Subject: Solar-powered weeding robot for wide vegetable beds

Hello,

We are a small firm that builds field machinery to order, one grower at a time. Our organic growers can't find enough hands for weeding. They want a solar-powered robot that straddles a bed and weeds it mechanically. We expect to build 12 a year.

The growers' wheel tracks are fixed at 3.2 m or 3.6 m between tyre centres, and one machine must serve both without a trip to the workshop. Crop rows lie within the middle 2.5 m of the bed, as close as 250 mm. Ten tools should work at once, each held within 15 mm of its line and up to 40 mm deep. Crops 450 mm tall must pass under the raised tools. Each tool position should carry 15 kg of attachments. A tool drags about 150 N in work. There are buried stones, and a jammed tool must be quick to put right in the field.

It works at 3.5 km/h on soft soil and slopes of 5 %. Many fields have no headland, so it has to move sideways to the next bed. To spare the soil, it should weigh no more than 2200 kg without tools. It travels by lorry within the 2.55 m road width and must pass a shed door 2.7 m high. It lives outdoors in rain and dust.

Please keep it at 48 V, with at least 600 W of solar power and 12 kWh of storage, in units of at most 30 kg that one person can change. It also charges from a 230 V, 16 A farm socket, and must not drive off on the cord. We need an emergency stop on every side and by radio.

Our trade is welded steel and sheet metal. Our mill takes nothing longer than a metre, and at this volume we can't pay for dies or moulds. Material and bought parts should stay below €90,000 a machine.

## Design

## Loads the field sets

I work with an estimated 2490 kg with tools, plus 10 × 15 kg of attachments: 2640 kg, or 6.5 kN on each wheel. For tilled soil I assume a rolling resistance of 10 %. The pull is then 26 kN × (0.10 + 0.05) + 10 × 150 N = 5.4 kN. A tyre that scrubs sideways at a friction of 0.7 pushes with 4.5 kN.

## Two tracks and no headland

| Option | Result |
|---|---|
| Telescopic cross beams | Each wheel must slide 200 mm under load and lock without play; sideways travel still needs steering |
| Each tyre set 100 mm beside its steering axis | Half a turn changes the track, a quarter turn drives sideways |

The second wins, because steering is needed anyway. The axes stand 3400 × 2000 mm apart, so the tyres run at 3200 or 3600 mm. On the lorry the wheels stand crossways and inboard. The widest points are then the stop buttons, 2488 mm apart.

Each leg hangs from a slewing ring with a 78 mm bore. The wheel's cables pass through it, so steering is limited to half a turn each way. Scrub and the tyre's offset put 4.5 kN × 0.955 m + 6.5 kN × 0.1 m = 4.9 kN m on the ring. Its eight inner M12 screws see up to 4 × 4.9 ÷ (8 × 0.12) = 20 kN each. The frame beams, 200 × 100 × 5, see (4.5 × 1.1 + 6.5 × 0.1) kN m ÷ 146 cm³ = 38 MPa from this.

## Ten tools in rows 250 mm apart

An arm's housing is 240 mm wide, and with its buffer it needs a pitch of 260 mm. Ten arms in one row need 9 × 260 = 2340 mm, but ten crop rows 250 mm apart span only 2250 mm. One row of arms can't close up that far.

Two rows of five can: alternate arms then stand 500 mm apart. The arms of a row share 2850 mm of travel, and each can cover 1810 mm of it. The price is a second set of beams and rails.

## Lifting in dust, and hitting stones

Crop height and depth ask for 490 mm of lift; I give 600 mm. Ball rails would run close to the soil. Four 20 mm chromed rods in dry polymer bushes with wipers suit the dirt better.

Four M4 screws of class 4.8 hold each tool and should give way first. Each bears 8.8 mm² × 420 MPa = 3.7 kN. Two of them on an effective lever of 64 mm break at 2 × 3.7 × 64 ÷ 355 = 1.3 kN on the tool, nearly nine times the working drag. At full depth that force gives:

- a lower bush 1.3 × 1357 ÷ 313 ÷ 4 = 1.4 kN, or 4.3 MPa of its 35 MPa;
- a rod, if the four bend without help from the plates, 1.3 kN × 1036 mm ÷ 4 ÷ 785 mm³ = 430 MPa at the lower guide; the supplier must confirm its yield strength;
- a rail block 1.3 × 1910 ÷ 588 ÷ 2 = 2.1 kN. A side push at the shift drive's 800 N peak gives more, 0.8 × 1383 ÷ 150 ÷ 2 = 3.7 kN, against 27.8 kN static.

## Straight rails from a one-metre mill

A row is 3500 mm long. Sending it out for milling works against the price. Instead, each rail lies on a bright 25 × 12 bar. A jig holds both bars of a row in one plane while steel-filled epoxy sets under them.

The frame follows the same idea. Each steering head is welded and faced on its own, and the frame's jig then holds all four by these seats while the beams are welded in.

## What each axis needs and has

| Axis | Need | Drive gives |
|---|---|---|
| Wheel | 5.4 kN ÷ 4 × 0.425 m = 574 N m | 600 N m, 1300 peak, through a 96:1 hub |
| Steering | 0.7 × 6.5 kN × 0.13 m (mean lever of the contact patch) ≈ 600 N m, standing on hard ground | 500 N m, 900 peak, through 100:1 and 67:25 |
| Arm shift | 67 kg × (0.5 + 1) m/s² + 150 N = 250 N | 300 N, 800 peak |
| Arm lift | 44 kg × (9.8 + 1) m/s² = 475 N, and about 200 N of bush friction while the tool drags in soil | 600 N; the peak of 1500 N covers the pull out of the soil |
| Tool spindle | depends on soil | discs 16 N m, bladed rotors 4.5 N m |

Arm masses are estimates. The front row carries discs, the rear row rotors.

## Pieces from saw, laser and brake

Twelve machines a year can't repay a mould or die. The legs are therefore folded plate instead of castings, and the frames are stock tube.

| Family | Material | Process | What it asks of the shape |
|---|---|---|---|
| Lower frame, row beams | S355 tube and plate, S235 brackets | saw, laser, drill, weld; steering seats milled | square cuts, capped ends |
| Upper frame | S235 tube | saw, drill, weld | mitres; rivet nuts in thin walls |
| Legs | S355 plate | laser, fold, weld, mill | flat seats, machined last |
| Mudguards | DC01, 2 mm | laser, fold, weld | open folds |
| Skin, cabinets, arm housings | 5052, 2 to 5 mm | laser, fold; some welded | bend radii, flat patterns |
| Guide plates | 6061, 25 mm | mill | bush seats bored in one set-up |
| Rods | hardened shaft | cut, tap, chrome | threads in the soft core |
| Discs, blades | wear steel, 3 mm | laser, grind | flat, one bevel |

Drives, hubs, wheels, slewing rings, rails, shift racks, bushes, packs and most electronics are bought. The lift racks must be too: at 1025 mm they are too long for the mill. The model still lists them as made in the shop.

## 48 volts, moving leads and rain

Steady drive current is 4 × 48 + 4 × 18 + 10 × 21 = 474 A. The peak is 4 × 100 + 4 × 30 + 10 × 23 = 750 A, before the converters, and four packs give 800 A at most. Their steady rating isn't specified yet and must cover 474 A plus the converters. One padlockable isolator parts every source from every load.

Coiled leads run from a rail between the rows to the arms, and an energy chain follows each lift. Two cabinets hold most of the electronics. Gutters catch water at the slots round the solar modules, and four hoses lead it out under the skirt.

Four stop buttons and a radio stop act on one safety relay, which opens the contactors and lets the brakes close. A contact in the charger inhibits the wheel inverters while the mains is on. With a dead socket that contact alone would let the robot drive off on its cord, so the inlet also has a switch that the plug itself holds open, in series in the same inhibit circuit.

## Building and service

Lower frame, wheel units, battery boxes, tool rows, cabinets, upper frame, skin and solar modules go on in that order. The rows must be in place before the upper frame comes down over them. Both bolt on with M10 screws in 17 mm holes, which leaves 3.5 mm each way for the tolerance of two weldments. A pack slides out once its door, two screws and two small leads are off.

## Check against the brief

| Target | Verdict |
|---|---|
| Tracks 3.2 and 3.6 m | met, 3400 ± 200 mm |
| Tools over 2.5 m | met, 2.85 m |
| Ten tools 250 mm apart | met; arms in one row close up to 260 mm and need 500 mm |
| Within 15 mm of the line | to be tested |
| 40 mm deep | met, 60 mm |
| 450 mm crop | met, 537 mm under the blades |
| 15 kg on each tool position | met on estimated masses, 475 N of the lift's 600 N |
| Quick repair after a jam | to be tested |
| 3.5 km/h | met, 160°/s × 0.425 m = 4.3 km/h |
| Soft soil, 5 % slope | to be tested; only 4 % of the rated wheel torque in hand, so a rolling resistance above 11 % calls for larger wheel drives |
| Sideways travel | angle met, 90° of 180°; torque on uneven ground open, see Steering |
| 2200 kg without tools | missed, about 2400 kg |
| 2.55 m road width | met, 2.49 m |
| 2.7 m door | met, 2.37 m over the antennas |
| 48 V; 600 W solar | met, 3 × 250 = 750 W |
| 12 kWh; units up to 30 kg | met, 4 × 48 V × 72 Ah = 13.8 kWh; 24 kg |
| 230 V charging, no drive-off | provided; interlock to be tested on a live and a dead socket |
| Stops on every side and by radio | provided; to be tested |
| Rain and dust | to be tested |
| €90,000 | not costed; the parts list must be priced before release |

Weak spots, of which I accept all but the first three:

- **Mass.** Stock steel tube costs about 200 kg over the limit. Walls 1 mm thinner in the 5, 4 and 3 mm tube of frames and rows would save only 230 ÷ 5 + 260 ÷ 4 + 90 ÷ 3 = 141 kg, and need new sums for strength, stiffness and tapped holes: does the buyer want that, at about 2260 kg, or accept 2400 kg, each plus what the legs add?
- **Legs.** There is no suspension. When two wheels carry the robot, I estimate 325 MPa in the legs' welds, of 355 MPa. A breaking leg could bring the robot down on someone, so I allow 355 ÷ 1.5 = 237 MPa at most, and the legs miss that. Thicker plates and welds must be worked out for it, with fatigue and the slewing ring's screws for the same load. The model below has neither the thinner walls nor the stronger legs yet; the legs must be in it before a machine is built.
- **Steering.** Turning on the spot on hard ground needs more than the rated torque, so it must stay brief. With two wheels carrying the robot it takes 0.7 × 13 kN × 0.13 m = 1.2 kN m, above the 900 N m peak. Before release this needs a stronger steering drive, or a way to steer only while the wheels roll.
- **Row stiffness.** I estimate 2.5 mm of bending at the soil with 300 N on each of five tools.
- **Running time.** The hardest going takes 5.4 kN × 0.97 m/s = 5.2 kW. The packs last 2.6 hours at that, before tools and losses.

design.py (build123d, millimetres) builds the pieces and their assembly, and ends with product, the parts list, where each made piece names the folder of its shop programs. Its other words: bodies: what moves as one, the first standing still; joins: how the copies of a body hold; joints: a tree, each at 0 in the pose drawn; stops: copies that meet at the end of a range; couples: gears, screws, belts and cables; rolls: how it runs on the floor; cables: drawn only; order: each copy with the way it comes from, and how far; show: about six seconds of the product at work; along: threaded on before the wire is fixed; digs: goes into the ground; yearly: how many are made in a year; spec: the ratings, loads, sizes and flows of such a product; drives: what moves each axis; tools: tool points with their payload. Part 1 of 5:

FILE: design.py
"""Robot One: a solar-assisted field robot with four steered wheels and ten weeding arms."""

import math
from collections import defaultdict
from functools import cache

from build123d import *


# Body. An inset is measured inward from the outer skin.
LENGTH, WIDTH = 3740, 2400
ROOF_Z, SHOULDER_Z, SKIRT_Z = 2200, 2100, 935
SKIN, SEAM, MITRE_PLAY = 2, 3, 0.2  # the panels' mitres have this play; the fascias' are closed and welded
SKIN_BEND = 5  # the creases have the brake's radius
LONG_SEAM, SHORT_SEAM = 917, 583
WINDOW, WINDOW_Z, WINDOW_X = (180, 100), 1975, 1315
STRIP, STRIP_Z, STRIP_IN = (140, 780), 1682, 115
LAMP, LAMP_BODY, LAMP_SCREWS = (170, 105), (134, 74), (150, 86)
LAMP_Z, LAMP_PITCH, LONG_LAMP_X, SHORT_LAMP_X = 1090, 194, 1302, 796
STOP_Z, STOP_HOLE = 1150, 22.3  # IEC 60947-5-1 panel hole
RESET_X = -120  # beside the right end's stop button
PANE, PANE_LAP = 3, 10
LIGHT_TRAY_DEPTH, LIGHT_TRAY_SHEET, LAMP_FRAME = 26, 1.5, 5
LED_BAR, LED_PITCH, LEDS, LED_SCREWS = (40, 760, 9), 60, 12, ((0, -366), (0, 366))
LONG_CLIPS, SHORT_CLIPS, CLIP = (-850, 0, 850), (-520, 520), (110, 48, 3)

# Lower frame
STEER_X, STEER_Y = 1700, 1000
BEAM, BEAM_Z = (100, 200, 5), 1000
DECK_Z = BEAM_Z + BEAM[1]
HEAD, HEAD_CAP, HEAD_PORT, HEAD_KEY_HOLE = (160, 160, 6), 8, 66, 20
PLATE = 20
HANGER, HANGER_Y, HANGER_LENGTH = (40, 80, 4), 200, 220
BEARER, BEARER_X, BEARER_LENGTH = (40, 60, 4), 440, 150
FOOT_SHEET, WAIST_FOOT, WAIST_FOOT_HOLE = 8, (60, 92), 74
FOOT_HOLE, WIDE_WASHER = 17, (30, 10.5, 2.5)  # M10 with 3.5 of play each way, for the tolerance of two weldments; ISO 7093
LONG_FEET, SHORT_FEET = (-1500, -700, 700, 1500), (-870, 0, 870)
TRAY, TRAY_SHEET, TRAY_X, TRAY_HOLES = (860, 56, 45), 1.5, 1070, (-300, 300)
SIDE_TRAY, SIDE_TRAY_LIP, SIDE_TRAY_Z, SIDE_TRAY_X, SIDE_TRAY_Y = (500, 80, 40), 16, 1105, 1060, 460
SIDE_TRAY_SCREWS = ((-200, 29), (200, 29))
INLET, INLET_X, INLET_Z, INLET_GLAND = (90, 110, 72), 560, 1075, 28
ISOLATOR, ISOLATOR_X, ISOLATOR_Z, ISOLATOR_GLAND, ISOLATOR_GLANDS = (140, 160, 66), 820, 1060, (36, 25), ((-30, 28), (30, 28))
EARTH_X, EARTH_Y, EARTH_Z = (200, 240), 890, 1150

# Upper frame; its waist rail is the orange band
FRAME_INSET, WAIST, WAIST_HOLE = 50, (50, 50, 3), 11
WAIST_TOP = DECK_Z + WAIST[1]
POST, TOP_RAIL, TOP_Z = (40, 40, 2), (80, 40, 2), 2140
ROOF_RAIL, ROOF_RAIL_Y, ROOF_RAIL_LENGTH = (40, 80, 3), 480, LENGTH - 120
LEAD_RAIL, LEAD_RAIL_LENGTH = (40, 40, 2), LENGTH - 160
GUTTER, GUTTER_SHEET, GUTTER_Y, GUTTER_LAP, GUTTER_SCREWS = (3320, 124, 40), 1.5, 950, 32, range(-1440, 1441, 480)
GUTTER_LIP, GUTTER_NOTCH = 10, 90  # the inner lip, and the outer wall at each end, stay under the mast plates
END_GUTTER_LENGTH, END_GUTTER_X, END_GUTTER_LAP, END_GUTTER_SCREW = 2200, 1690, 22, 13
SPIGOT, HOSE_D, HOSE_BEND, HOSE_X, HOSE_Y, HOSE_END, SADDLE, SADDLE_Z = (32, 2, 45), 38, 150, 1240, 1075, 945, (46, 16, 48), 1040
LIP_INSET, LIP_SCREW_Z = FRAME_INSET + TOP_RAIL[0], TOP_Z + TOP_RAIL[1] / 2
FLANGE_INSET, FLANGE_SCREW, PIN_HOLE = 86, 72, 10.5
LONG_LIP_SCREWS, SHORT_LIP_SCREWS = (1000, 1620), (660, 950)
LONG_FASCIA_SCREWS = ((-840, 0, 840), (990, 1700))  # middle and corner piece
SHORT_FASCIA_SCREWS = ((-420, 420), (625, 725))
LONG_PINS, SHORT_PINS = ((-840, 840), (990, 1700)), ((-420, 420), (725, 1060))  # two under each middle and corner panel
MODULE, MODULE_GAP = (1134, 1961, 35), 12
MODULE_PAD, MODULE_SEAL = (36, 30, 6), (14, 20)
MODULE_Z = TOP_Z + MODULE_PAD[2]
MAST_X, MAST_Y, MAST_HEIGHT, MAST_PLATE = 1690, 1018, 185, 6
CAMERA, CAMERA_HOLES = (91, 28, 17.5), 75
CAMERA_TAB, CAMERA_TAB_REACH, CAMERA_INSET = (100, 185, 4), 165, 58
CROP_CAMERAS, CROP_TAB_LAP = (-1000, 0, 1000), 40

# Wheel unit, measured outward from its steering axis
TYRE_D, TYRE_WIDTH, LUGS, LUG_HEIGHT, LUG_START, OFFSET = 850, 245, 13, 30, -5, 100
HUB_Z = TYRE_D / 2
RIM_D, RIM_WIDTH = 406, 203  # W8 x 16
STUDS, STUD_CIRCLE, HUB_PILOT, HUB_FACE, DISC = 6, 205, 160, 172, 7
LEG_WIDTH, LEG_IN, LEG_OUT, LEG_WALL, LEG_BACK = 260, -147, -60, 6, 8
LEG_END, LEG_BEVEL, LEG_REACH, LEG_FLANGE, LEG_COVER = 135, 80, 25, 15, 3
LEG_TOP, LEG_PLATE = 908, (-150, 230, 332)
LEG_ARCH, LEG_HORN, LEG_TOE, LEG_HAND_HOLE = 46, (18, 56), (8, 30), (110, 175)
GUARD_Z, GUARD_SHEET, CHEEK, CHEEK_GAP = LEG_TOP + PLATE, 2, 3, 1
GUARD_STEP, GUARD_TIP, GUARD_HEM, GUARD_ARCH, GUARD_DEEPENS = 903, (372, 851), (355, 738), 800, 1.5
GUARD_SCREWS, COVER_SCREWS = (-30, 190), ((-133, 405), (-108, 445))
COVER_TOP_SCREWS = ((-90, 880), (90, 880))
SPINDLE_PILOT, SPINDLE_CIRCLE, MOTOR_BOLTS = 170, 200, 140
MOTOR_FACE, MOTOR_LENGTH, HUB_RATIO = 22, 107, 96
STEER_MODULE, RING_TEETH, STEER_TEETH = 4, 67, 25
RING_SEAT, RING_RECESS, RING_TOP, RING_FACE = 240, 3, 972, 28
OUTER_CIRCLE, INNER_CIRCLE, RING_PILOT, RING_BORE = 216, 120, 90, 78
RACE_SEAT, RACE_RECESS = 184, 2
PINION_XY = -STEER_MODULE * (RING_TEETH + STEER_TEETH) / 2 * math.sin(math.radians(45))
BIG_SERVO = dict(side=115, pilot=110, circle=130, hole=9, flange=14, motor=96, plugs=((24, 26), (-24, 15)))
BIG_SHAFT, BIG_KEY, SHAFT_WASHER, STEER_HUB = 32, (10, 3.3), (44, 4), (56, 50)  # DIN 6885
SENSOR_XY, SENSOR_LENGTH, SENSOR_REACH, MARK_THREAD = 87, 60, 26, (6, 14)
GEAR_GUARD, GEAR_GUARD_GAP = 3, 4

# Rows of arms; in a row y points from the arm to its beams
ROW_Y, ARMS, ARM_PITCH, ARM_STAGGER, ARM_SPAN, ARM_ROOM = 380, 5, 600, 150, 2850, 260
ROW_BEAM, ROW_LENGTH, ROW_POST, ROW_POST_X = (150, 100, 4), 3500, (60, 100, 4), (660, STEER_X)
ROW_FOOT, ROW_FOOT_SHEET, ROW_FOOT_Y, ROW_FOOT_PITCH = (90, 330), 12, 282, (44, 290)
RAIL_Z = (DECK_Z + ROW_FOOT_SHEET + ROW_BEAM[1] / 2, 1850)
RAIL_BED = (25, 12)
RAIL, RAIL_LENGTH, RAIL_PITCH, RAIL_COUNTERBORE = (20, 17.5), 3100, 60, (9.5, 8.5)  # HGR20, ISO 12090-1
BLOCK, BLOCK_HEIGHT, BLOCK_HOLES, BLOCK_PITCH = (77.5, 44, 25.4), 30, (36, 32), 150  # HGH20CA
RAIL_STATIONS = range(20 - RAIL_LENGTH // 2, RAIL_LENGTH // 2, RAIL_PITCH)
RACK_MODULE, RACK_TEETH, RACK, SHIFT_RACK_WIDTH, SHIFT_RACK_LENGTH = 2, 20, 20, 25, 3000
RACK_SCREWS, RACK_SCREW_BACK = (-1440, *range(-1200, 1201, 300), 1440), 12
SERVO = dict(side=60, pilot=50, circle=70, hole=5.5, flange=8, motor=52, plugs=((13, 15), (-13, 15)))
SHAFT, SHAFT_LENGTH, KEY, PINION_FACE, PINION_LENGTH, PINION_HUB = 14, 35, (5, 2.3), 18, 28, 32  # DIN 6885
PINION_R, RACK_PITCH = RACK_MODULE * RACK_TEETH / 2, math.pi * RACK_MODULE
BACKLASH = 0.2

# Arm
HOUSING, HOUSING_SHEET, HOUSING_BEND, HOUSING_Z, HOUSING_TOP, COVER_SHEET = (240, 230), 5, 6.5, 965, 1955, 1.5
BACK, HOUSING_EDGE, COVER_EDGE = HOUSING[1] / 2, -70, -46
GUIDE, GUIDE_Z, GUIDE_SCREWS, GUIDE_WINDOW = 25, (972, 1285), (-35, 35), (90, 110)
BUSH_D, BUSH_LENGTH, BUSH_FLANGE = 23, 16.5, (30, 1.5)  # flanged plain bush to the sizes of ISO 3547-1
BUSH_PRESS, BUSH_PLAY = 0.08, 0.08  # on the diameter; the bore is drawn free, and closes by the press
WIPER, RETAINER, RETAINER_HOLE, RETAINER_SCREW = (30, 4, 6), (40, 196, 3), 26, 45
ROD_D, ROD_PITCH, ROD_SEAT, SLIDE = 20, 150, 2.5, 1025
FOOT_Z, FOOT, FOOT_PLATE, STROKE = 895, 220, 8, 600
HEAD_PLATE = 12
FOOT_TOP, ROD_LENGTH = FOOT_Z + FOOT_PLATE, SLIDE + 2 * ROD_SEAT
HEAD_Z = FOOT_TOP + SLIDE
LIFT_Z, LIFT_RACK_Y = 1075, 89
LIFT_RACK_X = PINION_R - RACK_MODULE + RACK / 2
SHOE, SHOE_X = (20, 30, 44), LIFT_RACK_X + RACK + 0.2
BRUSH, BRUSH_X, BRUSH_Z = (16, 30, 30), -4, 1020
SHELF_Z, SHIFT_Y, BRACKET, BRACKET_TOP, SHIM = 1349, 167, (130, 5), 1416, 1
BRACKET_SCREWS = [(x, z) for x in (-50, 50) for z in (1376, 1404)]
SHIFT_SENSOR, LIFT_SENSOR, BUFFER = (48, 230), (0, -88), (80, 1200)
ARM_COVER_SCREWS, ARM_BOX, ARM_BOX_Y = ((-58, 1060), (-58, 1850)), (150, 200, 50), 10
CABLE_PORTS, PORT_D = ((-45, 1125), (-30, 1640)), 26
CHAIN, CHAIN_R, CHAIN_FOOT, CHAIN_SCREWS, CHAIN_END = (32, 22), 38, 4, ((-9, 64), (9, 64)), 43
SOCKET_BOX, SOCKET_Y, PLUG_Z = (80, 60, 66), -65, 930
TOOL_HANGER, TOOL_HANGER_LENGTH, HANGER_SCREWS = (100, 80, 6), 76, (60, 44)
TOOL_BOX, TOOL_BOX_Y, TOOL_SHEET, TOOL_LID, TOOL_BOLTS = (130, 240, 160), 25, 4, 2, 56
TOOL_TOP = FOOT_Z - TOOL_HANGER[1]
TOOL_FLOOR, GLAND_Z, TOOL_Z, DISC_Z = TOOL_TOP - TOOL_BOX[2], 765, 580, 540
GLAND_CIRCLE = 60
GASKET, GASKET_FITTED = 3, 2  # closed-cell foam
LINER, LINER_SHEET = (50, 186, 140), 4  # its reach toward the lid, its length and its height
DISC_D, TOOL_STEEL, TOOL_HUB, TOOL_BEVEL, TOOL_LAND = 220, 3, 30, 30, 0.4
ROTOR_FLATS, ROTOR_TAPER, BLADE, BLADE_HOLES = 64, 10, (22, 74), (8, 22)

# Battery box, measured from the middle of the robot
BATTERY_BOX, BATTERY_Z, BATTERY_BACK, BATTERY_BEVEL, BATTERY_SHEET = (286, 600, 210), 710, 1560, (35, 55), 3
PACK, PACK_X, PACK_Y, PACK_SCREWS = (215, 272, 196), BATTERY_BACK + 47, 142, (-100, 100)
HANGER_X, HANGER_SCREWS_X = STEER_X, (STEER_X - 80, STEER_X + 80)
PACK_GUIDE, PACK_GUIDE_X, PACK_PLAY, PACK_PORT = 5, BATTERY_BACK + 85, 0.5, 36
DOOR_SCREWS, BATTERY_SWITCH, BATTERY_GLAND = (-287, 287), (250, 885), (BATTERY_BACK + 216, 870)
PACK_SOCKET, PACK_SOCKET_Z, PACK_PLUG = (43, 70, 60), 850, (18, 40, 24)

# Cabinets: width, depth and height; what they hold: width, height and depth, then x and z on the back wall
CABINET, CABINET_Y, CABINET_Z, MOUNT_Y = (1000, 250, 600), 800, 1220, (825, 1020)
CABINET_SHEET, CABINET_BEND, CABINET_RIM, DOOR_SHEET, DOOR_RETURN = 4, 5, 26, 2, 16
ENTRY, ENTRY_Y, ENTRY_Z, ENTRY_SCREWS, FAN_Y, FAN_HOLES = (84, 130), 178, 195, (-76, 76), 100, 105
BOARD, BOARD_CORNER, BOARD_AT, BOARD_SHEET, STANDOFF, PLUG_HEIGHT = (170, 110), 3, (-340, 1700), 1.6, 10, 10
BOARD_HOLES = [(x, y) for x in (-80, 0, 80) for y in (-50, 50)]
BOARD_PLUGS = {"Arm plug": [(30 * k, -36) for k in range(-2, 3)], "Power stud": [(x, 32) for x in (0, -20, -45, -65)], "Bus plug": [(60, 38)]}
DEVICES = {
    "Wheel inverter": (190, 150, 70), "Camera hub": (180, 70, 40), "RTK receiver": (90, 70, 35), "IO module": (180, 80, 40),
    "Battery busbar": (200, 90, 50), "Fuse block": (200, 100, 50), "Contactor": (70, 110, 70), "Charger": (260, 130, 80), "Solar controller": (170, 130, 70),
    "Converter 24V": (150, 90, 50), "Safety relay": (180, 100, 80), "Computer": (260, 170, 80), "Converter 12V": (150, 90, 50), "Router": (150, 100, 45),
    "Load busbar": (140, 80, 50)}
HEAVY_TERMINALS = {"Wheel inverter": 2, "Battery busbar": 6, "Load busbar": 4, "Fuse block": 6, "Contactor": 2}
SHARED_DEVICES = [("Wheel inverter", -360, 1330), ("Wheel inverter", 360, 1330), ("Camera hub", -110, 1730), ("RTK receiver", 80, 1730),
                  ("IO module", -150, 1590), ("Fuse block", -125, 1320), ("Converter 12V", 100, 1630)]
POWER_DEVICES = [("Contactor", 60, 1315), ("Contactor", 180, 1315), ("Charger", 100, 1490), ("Solar controller", 330, 1700),
                 ("Converter 24V", -345, 1520), ("Safety relay", 365, 1480), ("Battery busbar", -150, 1460), ("Load busbar", 345, 1583)]
CONTROL_DEVICES = [("Computer", 100, 1490), ("Router", 330, 1700)]
EAR = 10

UP, DOWN, EAST, WEST, NORTH, SOUTH = (0, 0, 1), (0, 0, -1), (1, 0, 0), (-1, 0, 0), (0, 1, 0), (0, -1, 0)
ON, UNDER = (Align.CENTER, Align.CENTER, Align.MIN), (Align.CENTER, Align.CENTER, Align.MAX)
PITCH = {3: 0.5, 4: 0.7, 5: 0.8, 6: 1, 8: 1.25, 10: 1.5, 12: 1.75, 16: 2}
CLEAR = {3: 3.4, 4: 4.5, 5: 5.5, 6: 6.6, 8: 9, 10: 11, 12: 13.5, 16: 17.5}
RIVET_NUT = {5: (7, 11), 6: (9, 13), 8: (11, 15), 10: (13, 18)}  # hole, and length as set
CLINCH_NUT = {4: (5.4, 7.9, 2), 5: (6.4, 8.7, 2), 6: (8.7, 11, 4)}  # hole, body and height


# Features that many pieces share

def aim(point, way):
    """A place at the point, with its -z along the way of the drill or screw."""
    return Plane(origin=point, z_dir=-Vector(way)).location


def grid(w, h):
    return [(x * w / 2, y * h / 2) for x in (-1, 1) for y in (-1, 1)]


def circle(d, count, start=0):
    return [(d / 2 * math.cos(a), d / 2 * math.sin(a)) for k in range(count) for a in [math.radians(start + 360 * k / count)]]


def level(points, z):
    return [(x, y, z) for x, y in points]


def block(x, y, z, mode=Mode.ADD):
    """A box between two values of x, of y and of z."""
    with Locations((sum(x) / 2, sum(y) / 2, sum(z) / 2)):
        Box(abs(x[1] - x[0]), abs(y[1] - y[0]), abs(z[1] - z[0]), mode=mode)


def peg(d, length, way, points, mode=Mode.ADD):
    with Locations(*[aim(p, way) for p in points]):
        Cylinder(d / 2, length, align=UNDER, mode=mode)


def drill(d, depth, way, points):
    peg(d, depth, way, points, Mode.SUBTRACT)


def blind_thread(d, depth, way, points):
    """The thread, and under it three pitches of tap hole with the drill's point."""
    r, floor = (d - PITCH[d]) / 2, depth + 3 * PITCH[d]
    with BuildPart(mode=Mode.PRIVATE) as hole:
        turned((0, 0), (d / 2, 0), (d / 2, -depth), (r, -depth), (r, -floor), (0, -floor - 0.6 * r))
    with Locations(*[aim(p, way) for p in points]):
        add(hole.part, mode=Mode.SUBTRACT)


def outline(points, plane=Plane.XY, radius=0):
    with BuildSketch(plane, mode=Mode.PRIVATE) as shape:
        Polygon(*points, align=None)
        if radius:
            fillet(shape.vertices(), radius)
    return shape.sketch


def rounded(size, radius, spots=((0, 0),), plane=Plane.XY):
    with BuildSketch(plane, mode=Mode.PRIVATE) as shape:
        with Locations(*spots):
            RectangleRounded(size[0], size[1], radius)
    return shape.sketch


def hexagon(flats, z=0):
    with BuildSketch(Plane.XY.offset(z), mode=Mode.PRIVATE) as shape:
        RegularPolygon(flats / 2, 6, major_radius=False)
    return shape.sketch


def turned(*points, mode=Mode.ADD):
    """Revolves (radius, z) points about z."""
    revolve(outline(points, Plane.XZ), Axis.Z, mode=mode)


def across(y):
    """The x-z plane at y."""
    return Plane.XZ.offset(-y)


def tube(size, length, mitred=False):
    """A stock hollow section along x, its middle at the origin; mitres shorten the +y side."""
    w, h, wall = size
    with BuildSketch(Plane.YZ, mode=Mode.PRIVATE) as section:
        RectangleRounded(w, h, 2 * wall)
        RectangleRounded(w - 2 * wall, h - 2 * wall, wall, mode=Mode.SUBTRACT)
    extrude(section.sketch, length / 2, both=True)
    for side in (-1, 1) if mitred else ():
        split(bisect_by=Plane(origin=(side * length / 2, -w / 2, 0), z_dir=(side, 1, 0)), keep=Keep.BOTTOM)


def corners(path, t, r):
    """For each corner of a bent sheet that lies left of its path: the corner on the far face, the turn, and the run that the bend takes."""
    points = [Vector(*p) for p in path]
    ways = [(b - a).normalized() for a, b in zip(points, points[1:])]
    found = []
    for point, before, after in zip(points, [ways[0], *ways], [*ways, ways[-1]]):
        turn = math.atan2(before.cross(after).Z, before.dot(after))
        far = point + Vector(-before.Y, before.X) * t - before * t * math.tan(turn / 2)
        found.append((far, turn, (r + t * (turn > 0)) * math.tan(abs(turn) / 2)))
    return points, ways, found


def bent(path, t, r, plane=Plane.YZ):
    """The section of a sheet of thickness t left of the path, with inside radius r."""
    points, _, found = corners(path, t, r)
    with BuildSketch(plane, mode=Mode.PRIVATE) as section:
        Polygon(*path, *[(far.X, far.Y) for far, _, _ in reversed(found)], align=None)
        for point, (far, turn, _) in zip(points[1:-1], found[1:-1]):
            fillet(section.vertices().sort_by_distance(point)[0], r + t * (turn > 0))
            fillet(section.vertices().sort_by_distance(far)[0], r + t * (turn < 0))
    return section.sketch


def cladding(path, start, end, mitred, play=0):
    """A skin along x with the (inset, z) section of the path. A mitred end meets the next face; its edges stay square to the sheet."""
    extrude(bent(path, SKIN, SKIN_BEND, Plane.YZ.offset(start)), end - start, dir=EAST)
    if not mitred:
        return
    points, ways, found = corners(path, SKIN, SKIN_BEND)
    faces = []
    for k, way in enumerate(ways):
        faces.append((points[k] + way * found[k][2], points[k + 1] - way * found[k + 1][2], Vector(-way.Y, way.X)))
    limit = lambda p, left: end - max(p.X, (p + left * SKIN).X) - play
    for a, b, left in faces:
        plane = Plane(origin=(0, a.X, a.Y), x_dir=EAST, z_dir=(0, left.X, left.Y))
        run = (b - a).length
        extrude(outline([(limit(a, left), 0), (end + 9, 0), (end + 9, run), (limit(b, left), run)], plane.offset(-1)), SKIN + 2, dir=plane.z_dir, mode=Mode.SUBTRACT)
    for (_, a, before), (b, _, after), point, (far, _, _) in zip(faces, faces[1:], points[1:], found[1:]):
        zone = [a - before, point - (far - point) / SKIN, b - after, b + after * (SKIN + 1), a + before * (SKIN + 1)]
        plane = Plane.YZ.offset(min(limit(a, before), limit(b, after)))
        extrude(outline([(p.X, p.Y) for p in zone], plane), LIP_INSET + 20, dir=EAST, mode=Mode.SUBTRACT)


def gear(module, teeth, backlash, z=0):
    """An involute spur wheel of 20 degrees with a tooth on +x."""
    pitch, angle = module * teeth / 2, math.radians(20)
    base, root, tip = pitch * math.cos(angle), pitch - 1.25 * module, pitch + module
    involute = lambda r: math.tan(a := math.acos(min(base / r, 1))) - a
    half = lambda r: (math.pi * module / 2 - backlash) / (2 * pitch) + involute(pitch) - involute(r)
    at = lambda r, a: (r * math.cos(a), r * math.sin(a))
    low = max(base, root)
    radii = [low, (low + pitch) / 2, pitch, (pitch + tip) / 2, tip]
    with BuildSketch(Plane.XY.offset(z), mode=Mode.PRIVATE) as wheel:
        with BuildLine():
            for k in range(teeth):
                a, b = 2 * math.pi * k / teeth, 2 * math.pi * (k + 1) / teeth
                for side in (-1, 1):
                    flank = [at(r, a + side * half(r)) for r in radii]
                    for arc in (flank[:3], flank[2:]) if root < base else (flank[::2],):
                        ThreePointArc(*arc)
                    if root < base:
                        Line(at(root, a + side * half(low)), flank[0])
                Line(at(tip, a - half(tip)), at(tip, a + half(tip)))
                Line(at(root, a + half(low)), at(root, b - half(low)))
        make_face()
        if root < base:
            fillet([v for v in wheel.vertices() if math.hypot(v.X, v.Y) < root + 0.01], module / 2)
    return wheel.sketch


def tooth_gaps(first, count):
    """The gaps of a rack along x with its pitch line on y = 0 and its teeth toward -y, as one comb."""
    lean = math.tan(math.radians(20))
    root, tip = RACK_PITCH / 4 - 1.25 * RACK_MODULE * lean, RACK_PITCH / 4 + 1.25 * RACK_MODULE * lean
    flanks = ((-tip, -1.25 * RACK_MODULE), (-root, 1.25 * RACK_MODULE), (root, 1.25 * RACK_MODULE), (tip, -1.25 * RACK_MODULE))
    comb = [(first + k * RACK_PITCH + x, y) for k in range(count) for x, y in flanks]
    return outline([*comb, (comb[-1][0], -2 * RACK_MODULE), (comb[0][0], -2 * RACK_MODULE)])


def keyway(bore, key, z):
    block((0, bore / 2 + key[1]), (-key[0] / 2, key[0] / 2), z, Mode.SUBTRACT)


# Lower frame

BEAM_MIDDLE = BEAM[1] / 2
TRAY_Y = STEER_Y - BEAM[0] / 2 + TRAY[1] / 2
LONG_FOOT_Y = WIDTH / 2 - FRAME_INSET - WAIST[0] - WAIST_FOOT_HOLE
SHORT_FOOT_X = LENGTH / 2 - FRAME_INSET - WAIST[0] - WAIST_FOOT_HOLE
CORNER_BOX_X, CORNER_BOX_Z, CORNER_BOX = 1400, 1110, (180, 60, 30)
ROW_BOLTS = [(x, ROW_FOOT_Y + y) for x, y in grid(*ROW_FOOT_PITCH)]


def side_tray_holes(middle):
    drill(5, BEAM[2], NORTH, [(s * middle + x, -BEAM[0] / 2, SIDE_TRAY_Z + z - BEAM_Z - BEAM_MIDDLE) for s in (-1, 1) for x, z in SIDE_TRAY_SCREWS])


@cache
def make_long_beam():
    """One beam serves front and rear; the mains inlet and the main isolator are on the front one."""
    axis = BEAM_Z + BEAM_MIDDLE
    with BuildPart() as beam:
        tube(BEAM, 2 * STEER_X - HEAD[0])
        drill(RIVET_NUT[10][0], BEAM[2], DOWN, [(x, LONG_FOOT_Y - STEER_Y, BEAM_MIDDLE) for x in LONG_FEET])
        drill(RIVET_NUT[8][0], BEAM[2], DOWN, [(x, MOUNT_Y[1] - STEER_Y, BEAM_MIDDLE) for x in (-BEARER_X, BEARER_X)])
        drill(5, BEAM[2], DOWN, [(s * TRAY_X + x, TRAY_Y - STEER_Y, BEAM_MIDDLE) for s in (-1, 1) for x in TRAY_HOLES])
        drill(5, BEAM[2], SOUTH, [(s * CORNER_BOX_X + x, BEAM[0] / 2, CORNER_BOX_Z - axis) for s in (-1, 1) for x in ears(CORNER_BOX)])
        drill(5, BEAM[2], SOUTH, [(INLET_X + x, BEAM[0] / 2, INLET_Z - axis) for x in ears(INLET)])
        drill(6, BEAM[2], SOUTH, [(ISOLATOR_X + x, BEAM[0] / 2, ISOLATOR_Z - axis) for x in ears(ISOLATOR)])
        drill(5, BEAM[2], SOUTH, [(s * HOSE_X + x, BEAM[0] / 2, SADDLE_Z - axis) for s in (-1, 1) for x in ears(SADDLE)])
        drill(4, BEAM[2], NORTH, [(EARTH_X[1], -BEAM[0] / 2, EARTH_Z - axis)])
        side_tray_holes(SIDE_TRAY_X)
    return beam.part


@cache
def make_side_beam():
    with BuildPart() as beam:
        tube(BEAM, 2 * STEER_Y - HEAD[0])
        drill(RIVET_NUT[10][0], BEAM[2], DOWN, [(x, SHORT_FOOT_X - STEER_X, BEAM_MIDDLE) for x in SHORT_FEET])
        drill(RIVET_NUT[10][0], BEAM[2], DOWN, [(s * (ROW_Y + y), x, BEAM_MIDDLE) for s in (-1, 1) for x, y in ROW_BOLTS])
        side_tray_holes(SIDE_TRAY_Y)
    return beam.part


@cache
def make_steering_head():
    with BuildPart() as head:
        tube(HEAD, BEAM[1] - HEAD_CAP)
    return head.part


@cache
def make_head_cap():
    """Closes the head flush with the beams, and carries the pull of their top flanges across it. A key reaches the slewing race's screws through it."""
    with BuildPart() as cap:
        extrude(rounded(HEAD, 2 * HEAD[2]), HEAD_CAP)
        drill(HEAD_PORT, HEAD_CAP, UP, [(0, 0, 0)])
        drill(HEAD_KEY_HOLE, HEAD_CAP, UP, level(circle(INNER_CIRCLE, 8, 22.5), 0))
    return cap.part


STEER_BOLTS = [(PINION_XY + x, PINION_XY + y) for x, y in circle(BIG_SERVO["circle"], 4)]


@cache
def corner_blank():
    edge, reach = 108, 260
    with BuildPart() as plate:
        extrude(outline([(edge, edge), (-edge, edge), (-reach, 62), (-reach, -edge), (-edge, -reach), (62, -reach), (edge, -edge)], radius=12), PLATE)
        drill(RING_PILOT, PLATE, UP, [(0, 0, 0)])
        drill(BIG_SERVO["pilot"], PLATE, UP, [(PINION_XY, PINION_XY, 0)])
    return plate.part


@cache
def make_corner_plate():
    with BuildPart() as plate:
        add(corner_blank())
        drill(RACE_SEAT, RACE_RECESS, UP, [(0, 0, 0)])  # faced after welding
        drill(CLEAR[12], PLATE, UP, level(circle(INNER_CIRCLE, 8, 22.5), 0))
        drill(8, PLATE, UP, level(STEER_BOLTS, 0))
        drill(12, PLATE, UP, [(SENSOR_XY, SENSOR_XY, 0)])  # M12 x 1
    return plate.part


@cache
def make_gear_guard():
    """A U round the steering pinion, open toward the slewing gear, which lies at +y."""
    half = BIG_SERVO["pilot"] / 2 + GEAR_GUARD_GAP
    reach = STEER_MODULE * (RING_TEETH + STEER_TEETH) / 2 - math.sqrt((STEER_MODULE * (RING_TEETH + 2) / 2 + GEAR_GUARD_GAP) ** 2 - half ** 2)
    with BuildPart() as guard:
        extrude(bent([(half, reach), (half, -half), (-half, -half), (-half, reach)], GEAR_GUARD, GEAR_GUARD, Plane.XY), BEAM_Z - PLATE - GUARD_Z - GEAR_GUARD_GAP, dir=DOWN)
    return guard.part


@cache
def make_battery_hanger():
    with BuildPart() as hanger:
        tube(HANGER, HANGER_LENGTH)
        drill(RIVET_NUT[8][0], HANGER[2], UP, [(x - HANGER_X, 0, -HANGER[1] / 2) for x in HANGER_SCREWS_X])
    return hanger.part


BEARER_Y = STEER_Y - BEAM[0] / 2 - BEARER_LENGTH / 2


@cache
def make_cabinet_bearer():
    with BuildPart() as bearer:
        tube(BEARER, BEARER_LENGTH)
        drill(RIVET_NUT[8][0], BEARER[2], DOWN, [(MOUNT_Y[0] - BEARER_Y, 0, BEARER[1] / 2)])
    return bearer.part


@cache
def make_cable_tray():
    length, w, h = TRAY
    with BuildPart() as tray:
        extrude(bent([(-w / 2, h), (-w / 2, 0), (w / 2, 0), (w / 2, h)], TRAY_SHEET, TRAY_SHEET), length / 2, both=True)
        drill(CLEAR[5], TRAY_SHEET, UP, [(x, 0, 0) for x in TRAY_HOLES])
    return tray.part


@cache
def make_side_tray():
    """Its back lies on y = 0, against the inner face of a beam."""
    length, w, h = SIDE_TRAY
    with BuildPart() as tray:
        extrude(bent([(-w, SIDE_TRAY_LIP), (-w, 0), (0, 0), (0, h)], TRAY_SHEET, TRAY_SHEET), length / 2, both=True)
        drill(CLEAR[5], TRAY_SHEET, SOUTH, [(x, 0, z) for x, z in SIDE_TRAY_SCREWS])
    return tray.part


@cache
def make_mains_inlet():
    w, h, depth = INLET
    with BuildPart() as inlet:
        extrude(rounded(INLET, 6), depth)
        extrude(rounded((w + 2 * EAR + 16, 24), 5), 3)
        peg(60, 45, SOUTH, [(0, -h / 2, depth / 2)])
        drill(47.5, 37, NORTH, [(0, -h / 2 - 45, depth / 2)])  # IEC 60309 inlet, 16 A 2P+E, facing the ground
        peg(22, 20, NORTH, [(0, h / 2, depth / 2)])  # gland
        peg(20, 20, NORTH, [(INLET_GLAND, h / 2, depth / 2)])  # gland for the two cables of the switch that the plug works
        drill(CLEAR[5], 3, UP, [(x, 0, 0) for x in ears(INLET)])
    return inlet.part


@cache
def make_main_isolator():
    w, h, depth = ISOLATOR
    with BuildPart() as case:
        extrude(rounded(ISOLATOR, 8), depth)
        extrude(rounded((w + 2 * EAR + 16, 24), 5), 3)
        peg(*ISOLATOR_GLAND, NORTH, [(x, h / 2, z) for x, z in ISOLATOR_GLANDS])
        drill(CLEAR[6], 3, UP, [(x, 0, 0) for x in ears(ISOLATOR)])
    return case.part


@cache
def make_isolator_handle():
    with BuildPart() as handle:
        turned((0, 0), (31, 0), (29, 10), (0, 10))
        extrude(rounded((88, 18), 6), 38)
        drill(9, 18, NORTH, [(x, -9, 26) for x in (-28, 0, 28)])  # for three padlocks
    return handle.part


EARTH_STUD = 8


@cache
def make_earth_stud():
    with BuildPart() as earth:
        extrude(hexagon(10), EARTH_STUD)
        peg(4, 5, DOWN, [(0, 0, 0)])
    return earth.part


@cache
def make_camera_tab():
    w, length, t = CAMERA_TAB
    with BuildPart() as tab:
        extrude(outline([(-w / 4, 0), (w / 4, 0), (w / 2, CAMERA_TAB_REACH - 25), (w / 2, length), (-w / 2, length), (-w / 2, CAMERA_TAB_REACH - 25)]), t)
        drill(CLEAR[4], t, UP, [(s * CAMERA_HOLES / 2, CAMERA_TAB_REACH, 0) for s in (-1, 1)])
    return tab.part


# Upper frame. The rails lie with +y inward.

def both_sides(values):
    return [s * v for v in values for s in (-1, 1)]


def skin_stations(fixings):
    return [*fixings[0], *both_sides(fixings[1])]


def waist_rail(side, seam, screws, pins):
    with BuildPart() as rail:
        tube(WAIST, side - 2 * FRAME_INSET, mitred=True)
        y = FLANGE_SCREW - FRAME_INSET - WAIST[0] / 2
        drill(RIVET_NUT[6][0], WAIST[2], UP, [(x, y, -WAIST[1] / 2) for x in skin_stations(screws)])
        drill(RIVET_NUT[5][0], WAIST[2], DOWN, [(x, y, WAIST[1] / 2) for x in skin_stations(pins)])
        drill(WAIST_HOLE, WAIST[2], NORTH, [(x, -WAIST[0] / 2, 0) for x in (-seam, seam)])
    return rail.part


@cache
def make_long_waist():
    return waist_rail(LENGTH, LONG_SEAM, LONG_FASCIA_SCREWS, LONG_PINS)


@cache
def make_short_waist():
    return waist_rail(WIDTH, SHORT_SEAM, SHORT_FASCIA_SCREWS, SHORT_PINS)


LONG_TOP_RAIL, SHORT_TOP_RAIL = LENGTH - 2 * FRAME_INSET, WIDTH - 2 * FRAME_INSET
GUTTER_SCREW_Y = GUTTER_Y + GUTTER[1] + GUTTER_LAP / 2
END_GUTTER_Z, END_GUTTER_SCREWS = TOP_Z - ROOF_RAIL[1], both_sides([GUTTER[1] / 2 + END_GUTTER_SCREW])
END_GUTTER_FLOOR = END_GUTTER_Z - GUTTER[2]


def top_rail(length, screws, gutter=()):
    with BuildPart() as rail:
        tube(TOP_RAIL, length, mitred=True)
        drill(RIVET_NUT[5][0], TOP_RAIL[2], SOUTH, [(x, TOP_RAIL[0] / 2, 0) for x in screws])
        for x in gutter:
            drill(RIVET_NUT[5][0], TOP_RAIL[2], UP, [(x, WIDTH / 2 - FRAME_INSET - TOP_RAIL[0] / 2 - GUTTER_SCREW_Y, -TOP_RAIL[1] / 2)])
    return rail.part


@cache
def make_long_top_rail():
    return top_rail(LONG_TOP_RAIL, (*LONG_CLIPS, *both_sides(LONG_LIP_SCREWS)), GUTTER_SCREWS)


@cache
def make_short_top_rail():
    return top_rail(SHORT_TOP_RAIL, (*SHORT_CLIPS, *both_sides(SHORT_LIP_SCREWS)))


@cache
def make_post():
    with BuildPart() as post:
        tube(POST, TOP_Z - WAIST_TOP)
    return post.part


MODULE_PITCH = MODULE[0] + MODULE_GAP
MID_CLAMP_X, END_CLAMP_X = MODULE_PITCH / 2, 1.5 * MODULE_PITCH + 1
ARM_X = [ARM_STAGGER + ARM_PITCH * (k - ARMS // 2) for k in range(ARMS)]
ARM_LIMITS = [(ARM_ROOM * k - ARM_SPAN / 2, ARM_SPAN / 2 - ARM_ROOM * (ARMS - 1 - k)) for k in range(ARMS)]
LEAD_X = [sum(limits) / 2 for limits in ARM_LIMITS]


@cache
def make_roof_rail():
    with BuildPart() as rail:
        tube(ROOF_RAIL, ROOF_RAIL_LENGTH)
        drill(CLEAR[8], ROOF_RAIL[2], DOWN, [(x, 0, ROOF_RAIL[1] / 2) for x in both_sides((MID_CLAMP_X, END_CLAMP_X))])
        drill(RIVET_NUT[5][0], ROOF_RAIL[2], UP, [(x, 0, -ROOF_RAIL[1] / 2) for x in both_sides([END_GUTTER_X + u for u in END_GUTTER_SCREWS])])
    return rail.part


@cache
def make_lead_rail():
    """Runs between the two rows, and holds each arm's lead at the middle of its travel."""
    with BuildPart() as rail:
        tube(LEAD_RAIL, LEAD_RAIL_LENGTH)
        for side in (-1, 1):
            drill(RIVET_NUT[6][0], LEAD_RAIL[2], (0, -side, 0), [(x, side * LEAD_RAIL[0] / 2, 0) for x in LEAD_X])
    return rail.part


@cache
def make_roof_gutter():
    """Lies under the slot along the solar modules, and pours from both ends into the end gutters."""
    (length, w, depth), t = GUTTER, GUTTER_SHEET
    wall = GUTTER_Y + w
    with BuildPart() as gutter:
        extrude(bent([(GUTTER_Y, -GUTTER_LIP), (GUTTER_Y, -depth), (wall, -depth), (wall, -t), (wall + GUTTER_LAP, -t)], t, SKIN_BEND), length / 2, both=True)
        for side in (-1, 1):
            block((side * length / 2, side * (length / 2 - GUTTER_NOTCH)), (wall - t, wall + GUTTER_LAP), (-GUTTER_LIP, 0), Mode.SUBTRACT)
        drill(CLEAR[5], t, DOWN, [(x, GUTTER_SCREW_Y, 0) for x in GUTTER_SCREWS])
    return gutter.part


@cache
def make_end_gutter():
    """Hangs from the roof rails under the slot across the modules. It has an outlet at each end, so it drains on a slope too."""
    half, depth, t = GUTTER[1] / 2, GUTTER[2], GUTTER_SHEET
    side = [(half, -depth), (half, -t), (half + END_GUTTER_LAP, -t)]
    with BuildPart() as gutter:
        extrude(bent([(-x, z) for x, z in reversed(side)] + side, t, SKIN_BEND, Plane.XZ), END_GUTTER_LENGTH / 2, both=True)
        drill(CLEAR[5], t, DOWN, [(x, y, 0) for x in END_GUTTER_SCREWS for y in (-ROOF_RAIL_Y, ROOF_RAIL_Y)])
        drill(SPIGOT[0] - 2 * SPIGOT[1], t, UP, [(0, y, -depth) for y in (-HOSE_Y, HOSE_Y)])
    return gutter.part


@cache
def make_gutter_end():
    with BuildPart() as end:
        block((-GUTTER[1] / 2, GUTTER[1] / 2), (-GUTTER[2], 0), (-GUTTER_SHEET / 2, GUTTER_SHEET / 2))
        fillet(end.edges().filter_by(Axis.Z).group_by(Axis.Y)[0], SKIN_BEND + GUTTER_SHEET)
    return end.part


@cache
def make_drain_spigot():
    d, wall, length = SPIGOT
    with BuildPart() as spigot:
        turned((d / 2 - wall, 0), (d / 2, 0), (d / 2, -length), (d / 2 - wall, -length))
    return spigot.part


HOSE_TOP, HOSE_CLIP = -10, (-22, -34)  # under the gutter's floor


@cache
def make_drain_hose():
    """Leads the roof's water past the wheel unit and the electrics, and out under the skirt."""
    run = HOSE_X - END_GUTTER_X
    with BuildPart() as hose:
        with BuildLine(Plane.XZ) as way:
            FilletPolyline((0, HOSE_TOP), (0, -HOSE_BEND), (run, run - HOSE_BEND), (run, HOSE_END - END_GUTTER_FLOOR), radius=HOSE_BEND)
        with BuildSketch(Plane.XY.offset(HOSE_TOP)):
            Circle(HOSE_D / 2)
            Circle(SPIGOT[0] / 2 - 0.25, mode=Mode.SUBTRACT)  # it stretches over the spigot
        sweep(path=way.line)
    return hose.part


@cache
def make_hose_clip():
    r, (top, foot) = HOSE_D / 2, HOSE_CLIP
    with BuildPart() as clip:
        turned((r, top), (r + 0.8, top), (r + 0.8, foot), (r, foot))
        block((r + 0.4, r + 10), (-9, 9), HOSE_CLIP)  # worm housing
    return clip.part


@cache
def make_hose_saddle():
    w, h, depth = SADDLE
    with BuildPart() as saddle:
        Box(w, h, depth, align=ON)
        fillet(saddle.edges().filter_by(Axis.Y).group_by(Axis.Z)[-1], HOSE_D / 2)
        extrude(rounded((w + 2 * EAR + 16, h), 5), 3)
        drill(HOSE_D, h, NORTH, [(0, -h / 2, HOSE_Y - STEER_Y - BEAM[0] / 2)])
        drill(CLEAR[5], 3, UP, [(x, 0, 0) for x in ears(SADDLE)])
    return saddle.part


@cache
def make_module_pad():
    with BuildPart() as pad:
        extrude(rounded(MODULE_PAD, 4), MODULE_PAD[2])
        drill(6, MODULE_PAD[2], UP, [(0, 0, 0)])
    return pad.part


@cache
def make_waist_foot():
    with BuildPart() as foot:
        block((-WAIST_FOOT[0] / 2, WAIST_FOOT[0] / 2), (0, WAIST_FOOT[1]), (0, FOOT_SHEET))
        fillet(foot.edges().filter_by(Axis.Z).group_by(Axis.Y)[-1], 8)
        drill(FOOT_HOLE, FOOT_SHEET, UP, [(0, WAIST_FOOT_HOLE, 0)])
    return foot.part


@cache
def make_mast_plate():
    with BuildPart() as plate:
        extrude(outline([(-110, 80), (70, 80), (80, 70), (80, -110), (55, -110), (-110, 55)], radius=4), MAST_PLATE)
        drill(CLEAR[16], MAST_PLATE, UP, [(0, 0, 0)])
    return plate.part


# Skin. Each piece lies along x with its outer face on y = 0 and +y inward.

PANEL = [(LIP_INSET + SKIN, TOP_Z + 6), (LIP_INSET + SKIN, ROOF_Z), (60, ROOF_Z), (0, SHOULDER_Z), (0, 1268), (18, WAIST_TOP), (FLANGE_INSET, WAIST_TOP)]
FASCIA = [(FLANGE_INSET, DECK_Z), (16, DECK_Z), (0, 1188), (0, 978), (20, SKIRT_Z), (30, SKIRT_Z)]
LAMP_OPENING = [v + 2 for v in LAMP_BODY]


def panel(start, end, mitred, window, lip_screws, pins):
    with BuildPart() as skin:
        cladding(PANEL, start, end, mitred, MITRE_PLAY)
        for x, reach in ((start, POST[0] / 2 + 2), (end, FRAME_INSET + POST[0] + 3 if mitred else POST[0] / 2 + 2)):
            block((x - reach, x + reach), (FRAME_INSET - 2, FLANGE_INSET), (WAIST_TOP, WAIST_TOP + SKIN), Mode.SUBTRACT)  # clears the post
        if window is not None:
            extrude(rounded(WINDOW, 10, [(window, WINDOW_Z)], Plane.XZ), -SKIN, mode=Mode.SUBTRACT)
        if mitred:
            extrude(rounded(STRIP, 5, [(end - STRIP_IN, STRIP_Z)], Plane.XZ), -SKIN, mode=Mode.SUBTRACT)
        drill(CLEAR[5], SKIN, NORTH, [(x, LIP_INSET, LIP_SCREW_Z) for x in lip_screws])
        drill(PIN_HOLE, SKIN, UP, [(x, FLANGE_SCREW, WAIST_TOP) for x in pins])
    return skin.part


def fascia(start, end, lamp_x, screws):
    lamps = [(lamp_x + k * LAMP_PITCH, LAMP_Z) for k in (0, 1)] if lamp_x else []
    with BuildPart() as skin:
        cladding(FASCIA, start, end, bool(lamps))
        if lamps:
            extrude(rounded(LAMP_OPENING, 11, lamps, Plane.XZ), -SKIN, mode=Mode.SUBTRACT)
            drill(CLEAR[4], SKIN, NORTH, [(x + u, 0, z + v) for x, z in lamps for u, v in grid(*LAMP_SCREWS)])
        else:
            drill(STOP_HOLE, SKIN, NORTH, [(0, 0, STOP_Z)])
        drill(CLEAR[6], SKIN, DOWN, [(x, FLANGE_SCREW, DECK_Z) for x in screws])
    return skin.part


def mirrored(part, plane=Plane.YZ):
    with BuildPart() as twin:
        add(part)
        mirror(about=plane, mode=Mode.REPLACE)
    return twin.part


@cache
def make_long_panel():
    return panel(SEAM / 2 - LONG_SEAM, LONG_SEAM - SEAM / 2, False, 0, LONG_CLIPS, LONG_PINS[0])


@cache
def make_short_panel():
    return panel(SEAM / 2 - SHORT_SEAM, SHORT_SEAM - SEAM / 2, False, 0, SHORT_CLIPS, SHORT_PINS[0])


@cache
def make_long_right_panel():
    return panel(LONG_SEAM + SEAM / 2, LENGTH / 2, True, WINDOW_X, LONG_LIP_SCREWS, LONG_PINS[1])


@cache
def make_long_left_panel():
    return mirrored(make_long_right_panel())


@cache
def make_short_right_panel():
    return panel(SHORT_SEAM + SEAM / 2, WIDTH / 2, True, None, SHORT_LIP_SCREWS, SHORT_PINS[1])


@cache
def make_short_left_panel():
    return mirrored(make_short_right_panel())


@cache
def make_long_fascia():
    return fascia(SEAM / 2 - LONG_SEAM, LONG_SEAM - SEAM / 2, None, LONG_FASCIA_SCREWS[0])


@cache
def make_short_fascia():
    return fascia(SEAM / 2 - SHORT_SEAM, SHORT_SEAM - SEAM / 2, None, SHORT_FASCIA_SCREWS[0])


@cache
def make_reset_fascia():
    with BuildPart() as skin:
        add(make_short_fascia())
        drill(STOP_HOLE, SKIN, NORTH, [(RESET_X, 0, STOP_Z)])
    return skin.part


@cache
def make_long_right_fascia():
    return fascia(LONG_SEAM + SEAM / 2, LENGTH / 2, LONG_LAMP_X, LONG_FASCIA_SCREWS[1])


@cache
def make_long_left_fascia():
    return mirrored(make_long_right_fascia())


@cache
def make_short_right_fascia():
    return fascia(SHORT_SEAM + SEAM / 2, WIDTH / 2, SHORT_LAMP_X, SHORT_FASCIA_SCREWS[1])


@cache
def make_short_left_fascia():
    return mirrored(make_short_right_fascia())


def pane(opening):
    with BuildPart() as sheet:
        extrude(rounded([v + 2 * PANE_LAP for v in opening], 8), PANE)
    return sheet.part


@cache
def make_window():
    return pane(WINDOW)


@cache
def make_diffuser():
    return pane(STRIP)

@cache
def make_light_tray():
    half, brim = STRIP[0] / 2 + PANE_LAP + 3, 16
    with BuildPart() as tray:
        path = [(-half - brim, 0), (-half, 0), (-half, LIGHT_TRAY_DEPTH), (half, LIGHT_TRAY_DEPTH), (half, 0), (half + brim, 0)]
        extrude(bent(path, LIGHT_TRAY_SHEET, LIGHT_TRAY_SHEET, Plane.XZ), STRIP[1] / 2 + PANE_LAP, both=True)
        extrude(rounded((18, LED_PITCH * (LEDS - 1) + 20), 3, plane=Plane.XY.offset(LIGHT_TRAY_DEPTH)), LIGHT_TRAY_SHEET, mode=Mode.SUBTRACT)
        drill(CLINCH_NUT[4][0], LIGHT_TRAY_SHEET, UP, level(LED_SCREWS, LIGHT_TRAY_DEPTH))
    return tray.part


@cache
def make_led_bar():
    with BuildPart() as bar:
        Box(*LED_BAR, align=ON)
        with GridLocations(0, LED_PITCH, 1, LEDS):
            Box(12, 12, 2, align=UNDER)
        drill(CLEAR[4], LED_BAR[2], UP, level(LED_SCREWS, 0))
    return bar.part


@cache
def make_lamp_frame():
    with BuildPart() as frame:
        extrude(rounded(LAMP, 8), LAMP_FRAME)
        extrude(rounded(LAMP_OPENING, 11), LAMP_FRAME, mode=Mode.SUBTRACT)
        drill(4, LAMP_FRAME, UP, level(grid(*LAMP_SCREWS), 0))
    return frame.part


@cache
def make_panel_clip():
    with BuildPart() as clip:
        extrude(rounded(CLIP, 5, [(0, ROOF_Z - 2 - CLIP[1] / 2 - LIP_SCREW_Z)]), CLIP[2])
        drill(CLEAR[5], CLIP[2], UP, [(0, 0, 0)])
    return clip.part


LAMP_BEZEL, LAMP_DEPTH, LENS_X, LENS_D = 8, 34, 31, 44


@cache
def make_lamp():
    with BuildPart() as lamp:
        extrude(rounded(LAMP, 12), LAMP_BEZEL)
        chamfer(lamp.edges().group_by(Axis.Z)[-1], 2)
        extrude(rounded(LAMP_BODY, 10), -LAMP_DEPTH)
        extrude(rounded((128, 66), 10, plane=Plane.XY.offset(LAMP_BEZEL)), -2, mode=Mode.SUBTRACT)
        drill(LENS_D, 16, DOWN, [(s * LENS_X, 0, LAMP_BEZEL) for s in (-1, 1)])
        drill(12, 2, DOWN, [(0, 41, LAMP_BEZEL)])
        drill(CLEAR[4], LAMP_BEZEL, UP, level(grid(*LAMP_SCREWS), 0))
        drill(9, 2, DOWN, level(grid(*LAMP_SCREWS), LAMP_BEZEL))
        peg(14, 8, DOWN, [(0, 0, -LAMP_DEPTH)])  # M12 plug
    return lamp.part


@cache
def make_lamp_lens():
    with BuildPart() as lens:
        turned((0, 0), (LENS_D / 2 - 4, 0), (LENS_D / 2 - 4, 14), (LENS_D / 2 - 7, 14), (8, 4), (6, 9), (0, 11))
    return lens.part


@cache
def make_stop_base():
    with BuildPart() as base:
        turned((0, -52), (11, -52), (11, 0), (30, 0), (30, 3), (20, 12), (14, 22), (0, 22))
    return base.part


@cache
def make_stop_button():
    with BuildPart() as button:
        turned((0, 22), (11, 22), (11, 30), (20, 32), (20, 44), (0, 44))
        fillet(button.edges().group_by(Axis.Z)[-1], 7)
    return button.part


RESET_DEPTH = 45


@cache
def make_reset_button():
    with BuildPart() as button:
        turned((0, -RESET_DEPTH), (11, -RESET_DEPTH), (11, 0), (15, 0), (14.5, 11), (12, 11), (12, 9), (0, 9))
    return button.part


@cache
def make_stop_nut():
    with BuildPart() as nut:
        extrude(hexagon(28), 7)
        drill(22, 7, UP, [(0, 0, 0)])
    return nut.part


# Roof

MODULE_RIM, LAMINATE, CELLS = 11, 5, (6, 11)


@cache
def make_module_frame():
    w, length, h = MODULE
    with BuildPart() as frame:
        Box(w, length, h, align=ON)
        for rim, z in ((MODULE_RIM, (0, h)), (2, (2, h - LAMINATE - 4))):
            block((rim - w / 2, w / 2 - rim), (rim - length / 2, length / 2 - rim), z, Mode.SUBTRACT)
    return frame.part


@cache
def make_module_laminate():
    w, length, h = MODULE
    with BuildPart() as laminate:
        with Locations((0, 0, h - 2)):
            Box(w - 2 * MODULE_RIM, length - 2 * MODULE_RIM, LAMINATE, align=UNDER)
        block((-55, 55), (-780, -700), (h - LAMINATE - 22, h - LAMINATE - 2))  # junction box
    return laminate.part


@cache
def make_module_cells():
    w, length = MODULE[0] - 2 * MODULE_RIM - 8, MODULE[1] - 2 * MODULE_RIM - 8
    px, py = w / CELLS[0], length / CELLS[1]
    with BuildPart() as cells:
        with BuildSketch(Plane.XY.offset(MODULE[2] - 2)):
            Rectangle(w, length)
            with GridLocations(px, py, CELLS[0] + 1, CELLS[1] + 1):
                RegularPolygon(15, 4, mode=Mode.SUBTRACT)
            with GridLocations(px, py, CELLS[0] - 1, CELLS[1]):
                Rectangle(3, py - 40, mode=Mode.SUBTRACT)
            with GridLocations(px, py, CELLS[0], CELLS[1] - 1):
                Rectangle(px - 40, 3, mode=Mode.SUBTRACT)
        extrude(amount=1.5)
    return cells.part


@cache
def make_module_seal():
    """Closes the gap between two modules from end to end, under the mid clamps. It is drawn as wide as it is before they squeeze it."""
    half, h = MODULE_SEAL[0] / 2, MODULE_SEAL[1]
    flank = [(MODULE_GAP / 2 - 0.5, 0), (half, 6), (half, h)]
    with BuildPart() as seal:
        extrude(outline([*flank, *[(-x, z) for x, z in reversed(flank)]], Plane.XZ), MODULE[1] / 2, both=True)
        drill(5.5, h, UP, [(0, y, 0) for y in (-ROOF_RAIL_Y, ROOF_RAIL_Y)])  # tight on the clamps' screws
    return seal.part


@cache
def make_mid_clamp():
    with BuildPart() as clamp:
        block((-15, 15), (-25, 25), (0, 3))
        block((0.5 - MODULE_GAP / 2, MODULE_GAP / 2 - 0.5), (-25, 25), (-15, 0))
        drill(CLEAR[6], 18, DOWN, [(0, 0, 3)])
    return clamp.part


@cache
def make_end_clamp():
    with BuildPart() as clamp:
        block((-16, 10), (-25, 25), (0, 3))
        block((7, 10), (-25, 25), (0.5 - MODULE[2], 0))
        drill(CLEAR[6], 3, DOWN, [(0, 0, 3)])
    return clamp.part


MAST_D, MAST_STUD, MAST_RELIEF, ANTENNA_PLUG = 22, 22, (12.6, 4), (0, -29, 8)
ANTENNA_THREAD = (15.875, 25.4 / 11, 18)  # 5/8-11 UNC


@cache
def make_mast():
    r, top, (d, _, stud) = MAST_D / 2, MAST_HEIGHT, ANTENNA_THREAD
    neck, relief = MAST_RELIEF[0] / 2, MAST_RELIEF[1]
    with BuildPart() as mast:
        turned((0, -MAST_STUD), (6.5, -MAST_STUD), (8, 1.5 - MAST_STUD), (8, -relief), (neck, -relief), (neck, 0), (r - 0.5, 0), (r, 0.5), (r, top - 0.5), (r - 0.5, top),
               (neck, top), (neck, top + relief), (d / 2, top + relief), (d / 2, top + stud - 1.5), (d / 2 - 1.5, top + stud), (0, top + stud))
    return mast.part


@cache
def make_antenna_base():
    with BuildPart() as base:
        turned((0, 20), (ANTENNA_THREAD[0] / 2, 20), (ANTENNA_THREAD[0] / 2, 0), (17, 0), (20, 14), (42, 20), (73, 26), (0, 26))
        peg(12, 12, UP, [ANTENNA_PLUG])  # TNC
    return base.part


@cache
def make_antenna_dome():
    with BuildPart() as dome:
        with BuildSketch(Plane.XZ):
            with BuildLine():
                Polyline((0, 46), (0, 26), (75, 26), (75, 32))
                RadiusArc((75, 32), (0, 46), -210)
            make_face()
        revolve(axis=Axis.Z)
    return dome.part


@cache
def make_radio_antenna():
    with BuildPart() as antenna:
        turned((0, -MAST_STUD), (8, -MAST_STUD), (8, 0), (30, 0), (30, 44), (40, 44), (40, 52), (33, 54), (33, 68), (41, 70), (41, 87), (38, 90), (0, 90))
    return antenna.part


@cache
def make_camera():
    with BuildPart() as camera:
        extrude(rounded(CAMERA, 12), CAMERA[2])
        drill(11, 1.5, DOWN, [(s * CAMERA_HOLES / 2, 0, CAMERA[2]) for s in (-1, 0, 1)])
        drill(4, 7, UP, [(s * CAMERA_HOLES / 2, 0, 0) for s in (-1, 1)])
    return camera.part


@cache
def make_lead_hanger():
    with BuildPart() as hanger:
        block((-12, 12), (-6, 6), (-30, 0))
        peg(6, RIVET_NUT[6][1], UP, [(0, 0, 0)])
        drill(12, 12, NORTH, [(0, -6, -17)])
    return hanger.part


# Leg and mudguard. The origin is on the steering axis at the ground, +x outward.

LEG_HALF = LEG_WIDTH / 2
LEG_INNER = LEG_HALF - LEG_WALL
LEG_FLAT, LEG_KNEE = LEG_HALF - LEG_BEVEL, LEG_END - LEG_BEVEL
LEG_RADIUS = 12
OCTAGON = [(LEG_HALF, LEG_KNEE), (LEG_FLAT, LEG_END), (-LEG_FLAT, LEG_END), (-LEG_HALF, LEG_KNEE),
           (-LEG_HALF, -LEG_KNEE), (-LEG_FLAT, -LEG_END), (LEG_FLAT, -LEG_END), (LEG_HALF, -LEG_KNEE)]
FOOT_RING = [(y, HUB_Z + z) for y, z in OCTAGON]


def leg_arch(x, *side):
    """A plate between the leg's walls that arches over the motor; side runs from its tip on one wall up to the crown, measured from the axle."""
    half = [(LEG_INNER, LEG_TOP), *[(y, HUB_Z + z) for y, z in (*side, (LEG_ARCH, LEG_INNER))]]
    return outline([*half, *[(-y, z) for y, z in reversed(half)]], Plane.YZ.offset(x))


@cache
def make_leg_wall():
    shoulder = HUB_Z + LEG_KNEE
    with BuildPart() as wall:
        extrude(bent([(0, HUB_Z - LEG_END), *FOOT_RING[6:], (LEG_HALF, LEG_TOP)], LEG_WALL, LEG_RADIUS, Plane.YZ.offset(LEG_IN)), 300, dir=EAST)
        side = [(LEG_IN, 0), (LEG_REACH, 0), (LEG_REACH, shoulder), (LEG_OUT, shoulder), (LEG_OUT, LEG_TOP - 70), (LEG_OUT + 25, LEG_TOP - 45),
                (130, LEG_TOP - 15), (130, LEG_TOP), (LEG_IN, LEG_TOP)]
        extrude(outline(side, Plane.XZ), LEG_WIDTH, both=True, mode=Mode.INTERSECT)
        drill(CLEAR[6], LEG_WALL, SOUTH, [(x, LEG_HALF, z) for x, z in COVER_SCREWS])
    return wall.part


@cache
def make_leg_twin_wall():
    return mirrored(make_leg_wall(), Plane.XZ)


@cache
def make_leg_hood():
    with BuildPart() as hood:
        eave = (LEG_HALF - 4.3, HUB_Z + LEG_KNEE + 4.3)  # stands on the wall's inner edge and leaves a vee for the weld
        path = [eave, *FOOT_RING[1:3], (-eave[0], eave[1])]
        extrude(bent(path, LEG_WALL, LEG_RADIUS, Plane.YZ.offset(LEG_OUT)), LEG_REACH - LEG_OUT, dir=EAST)
    return hood.part
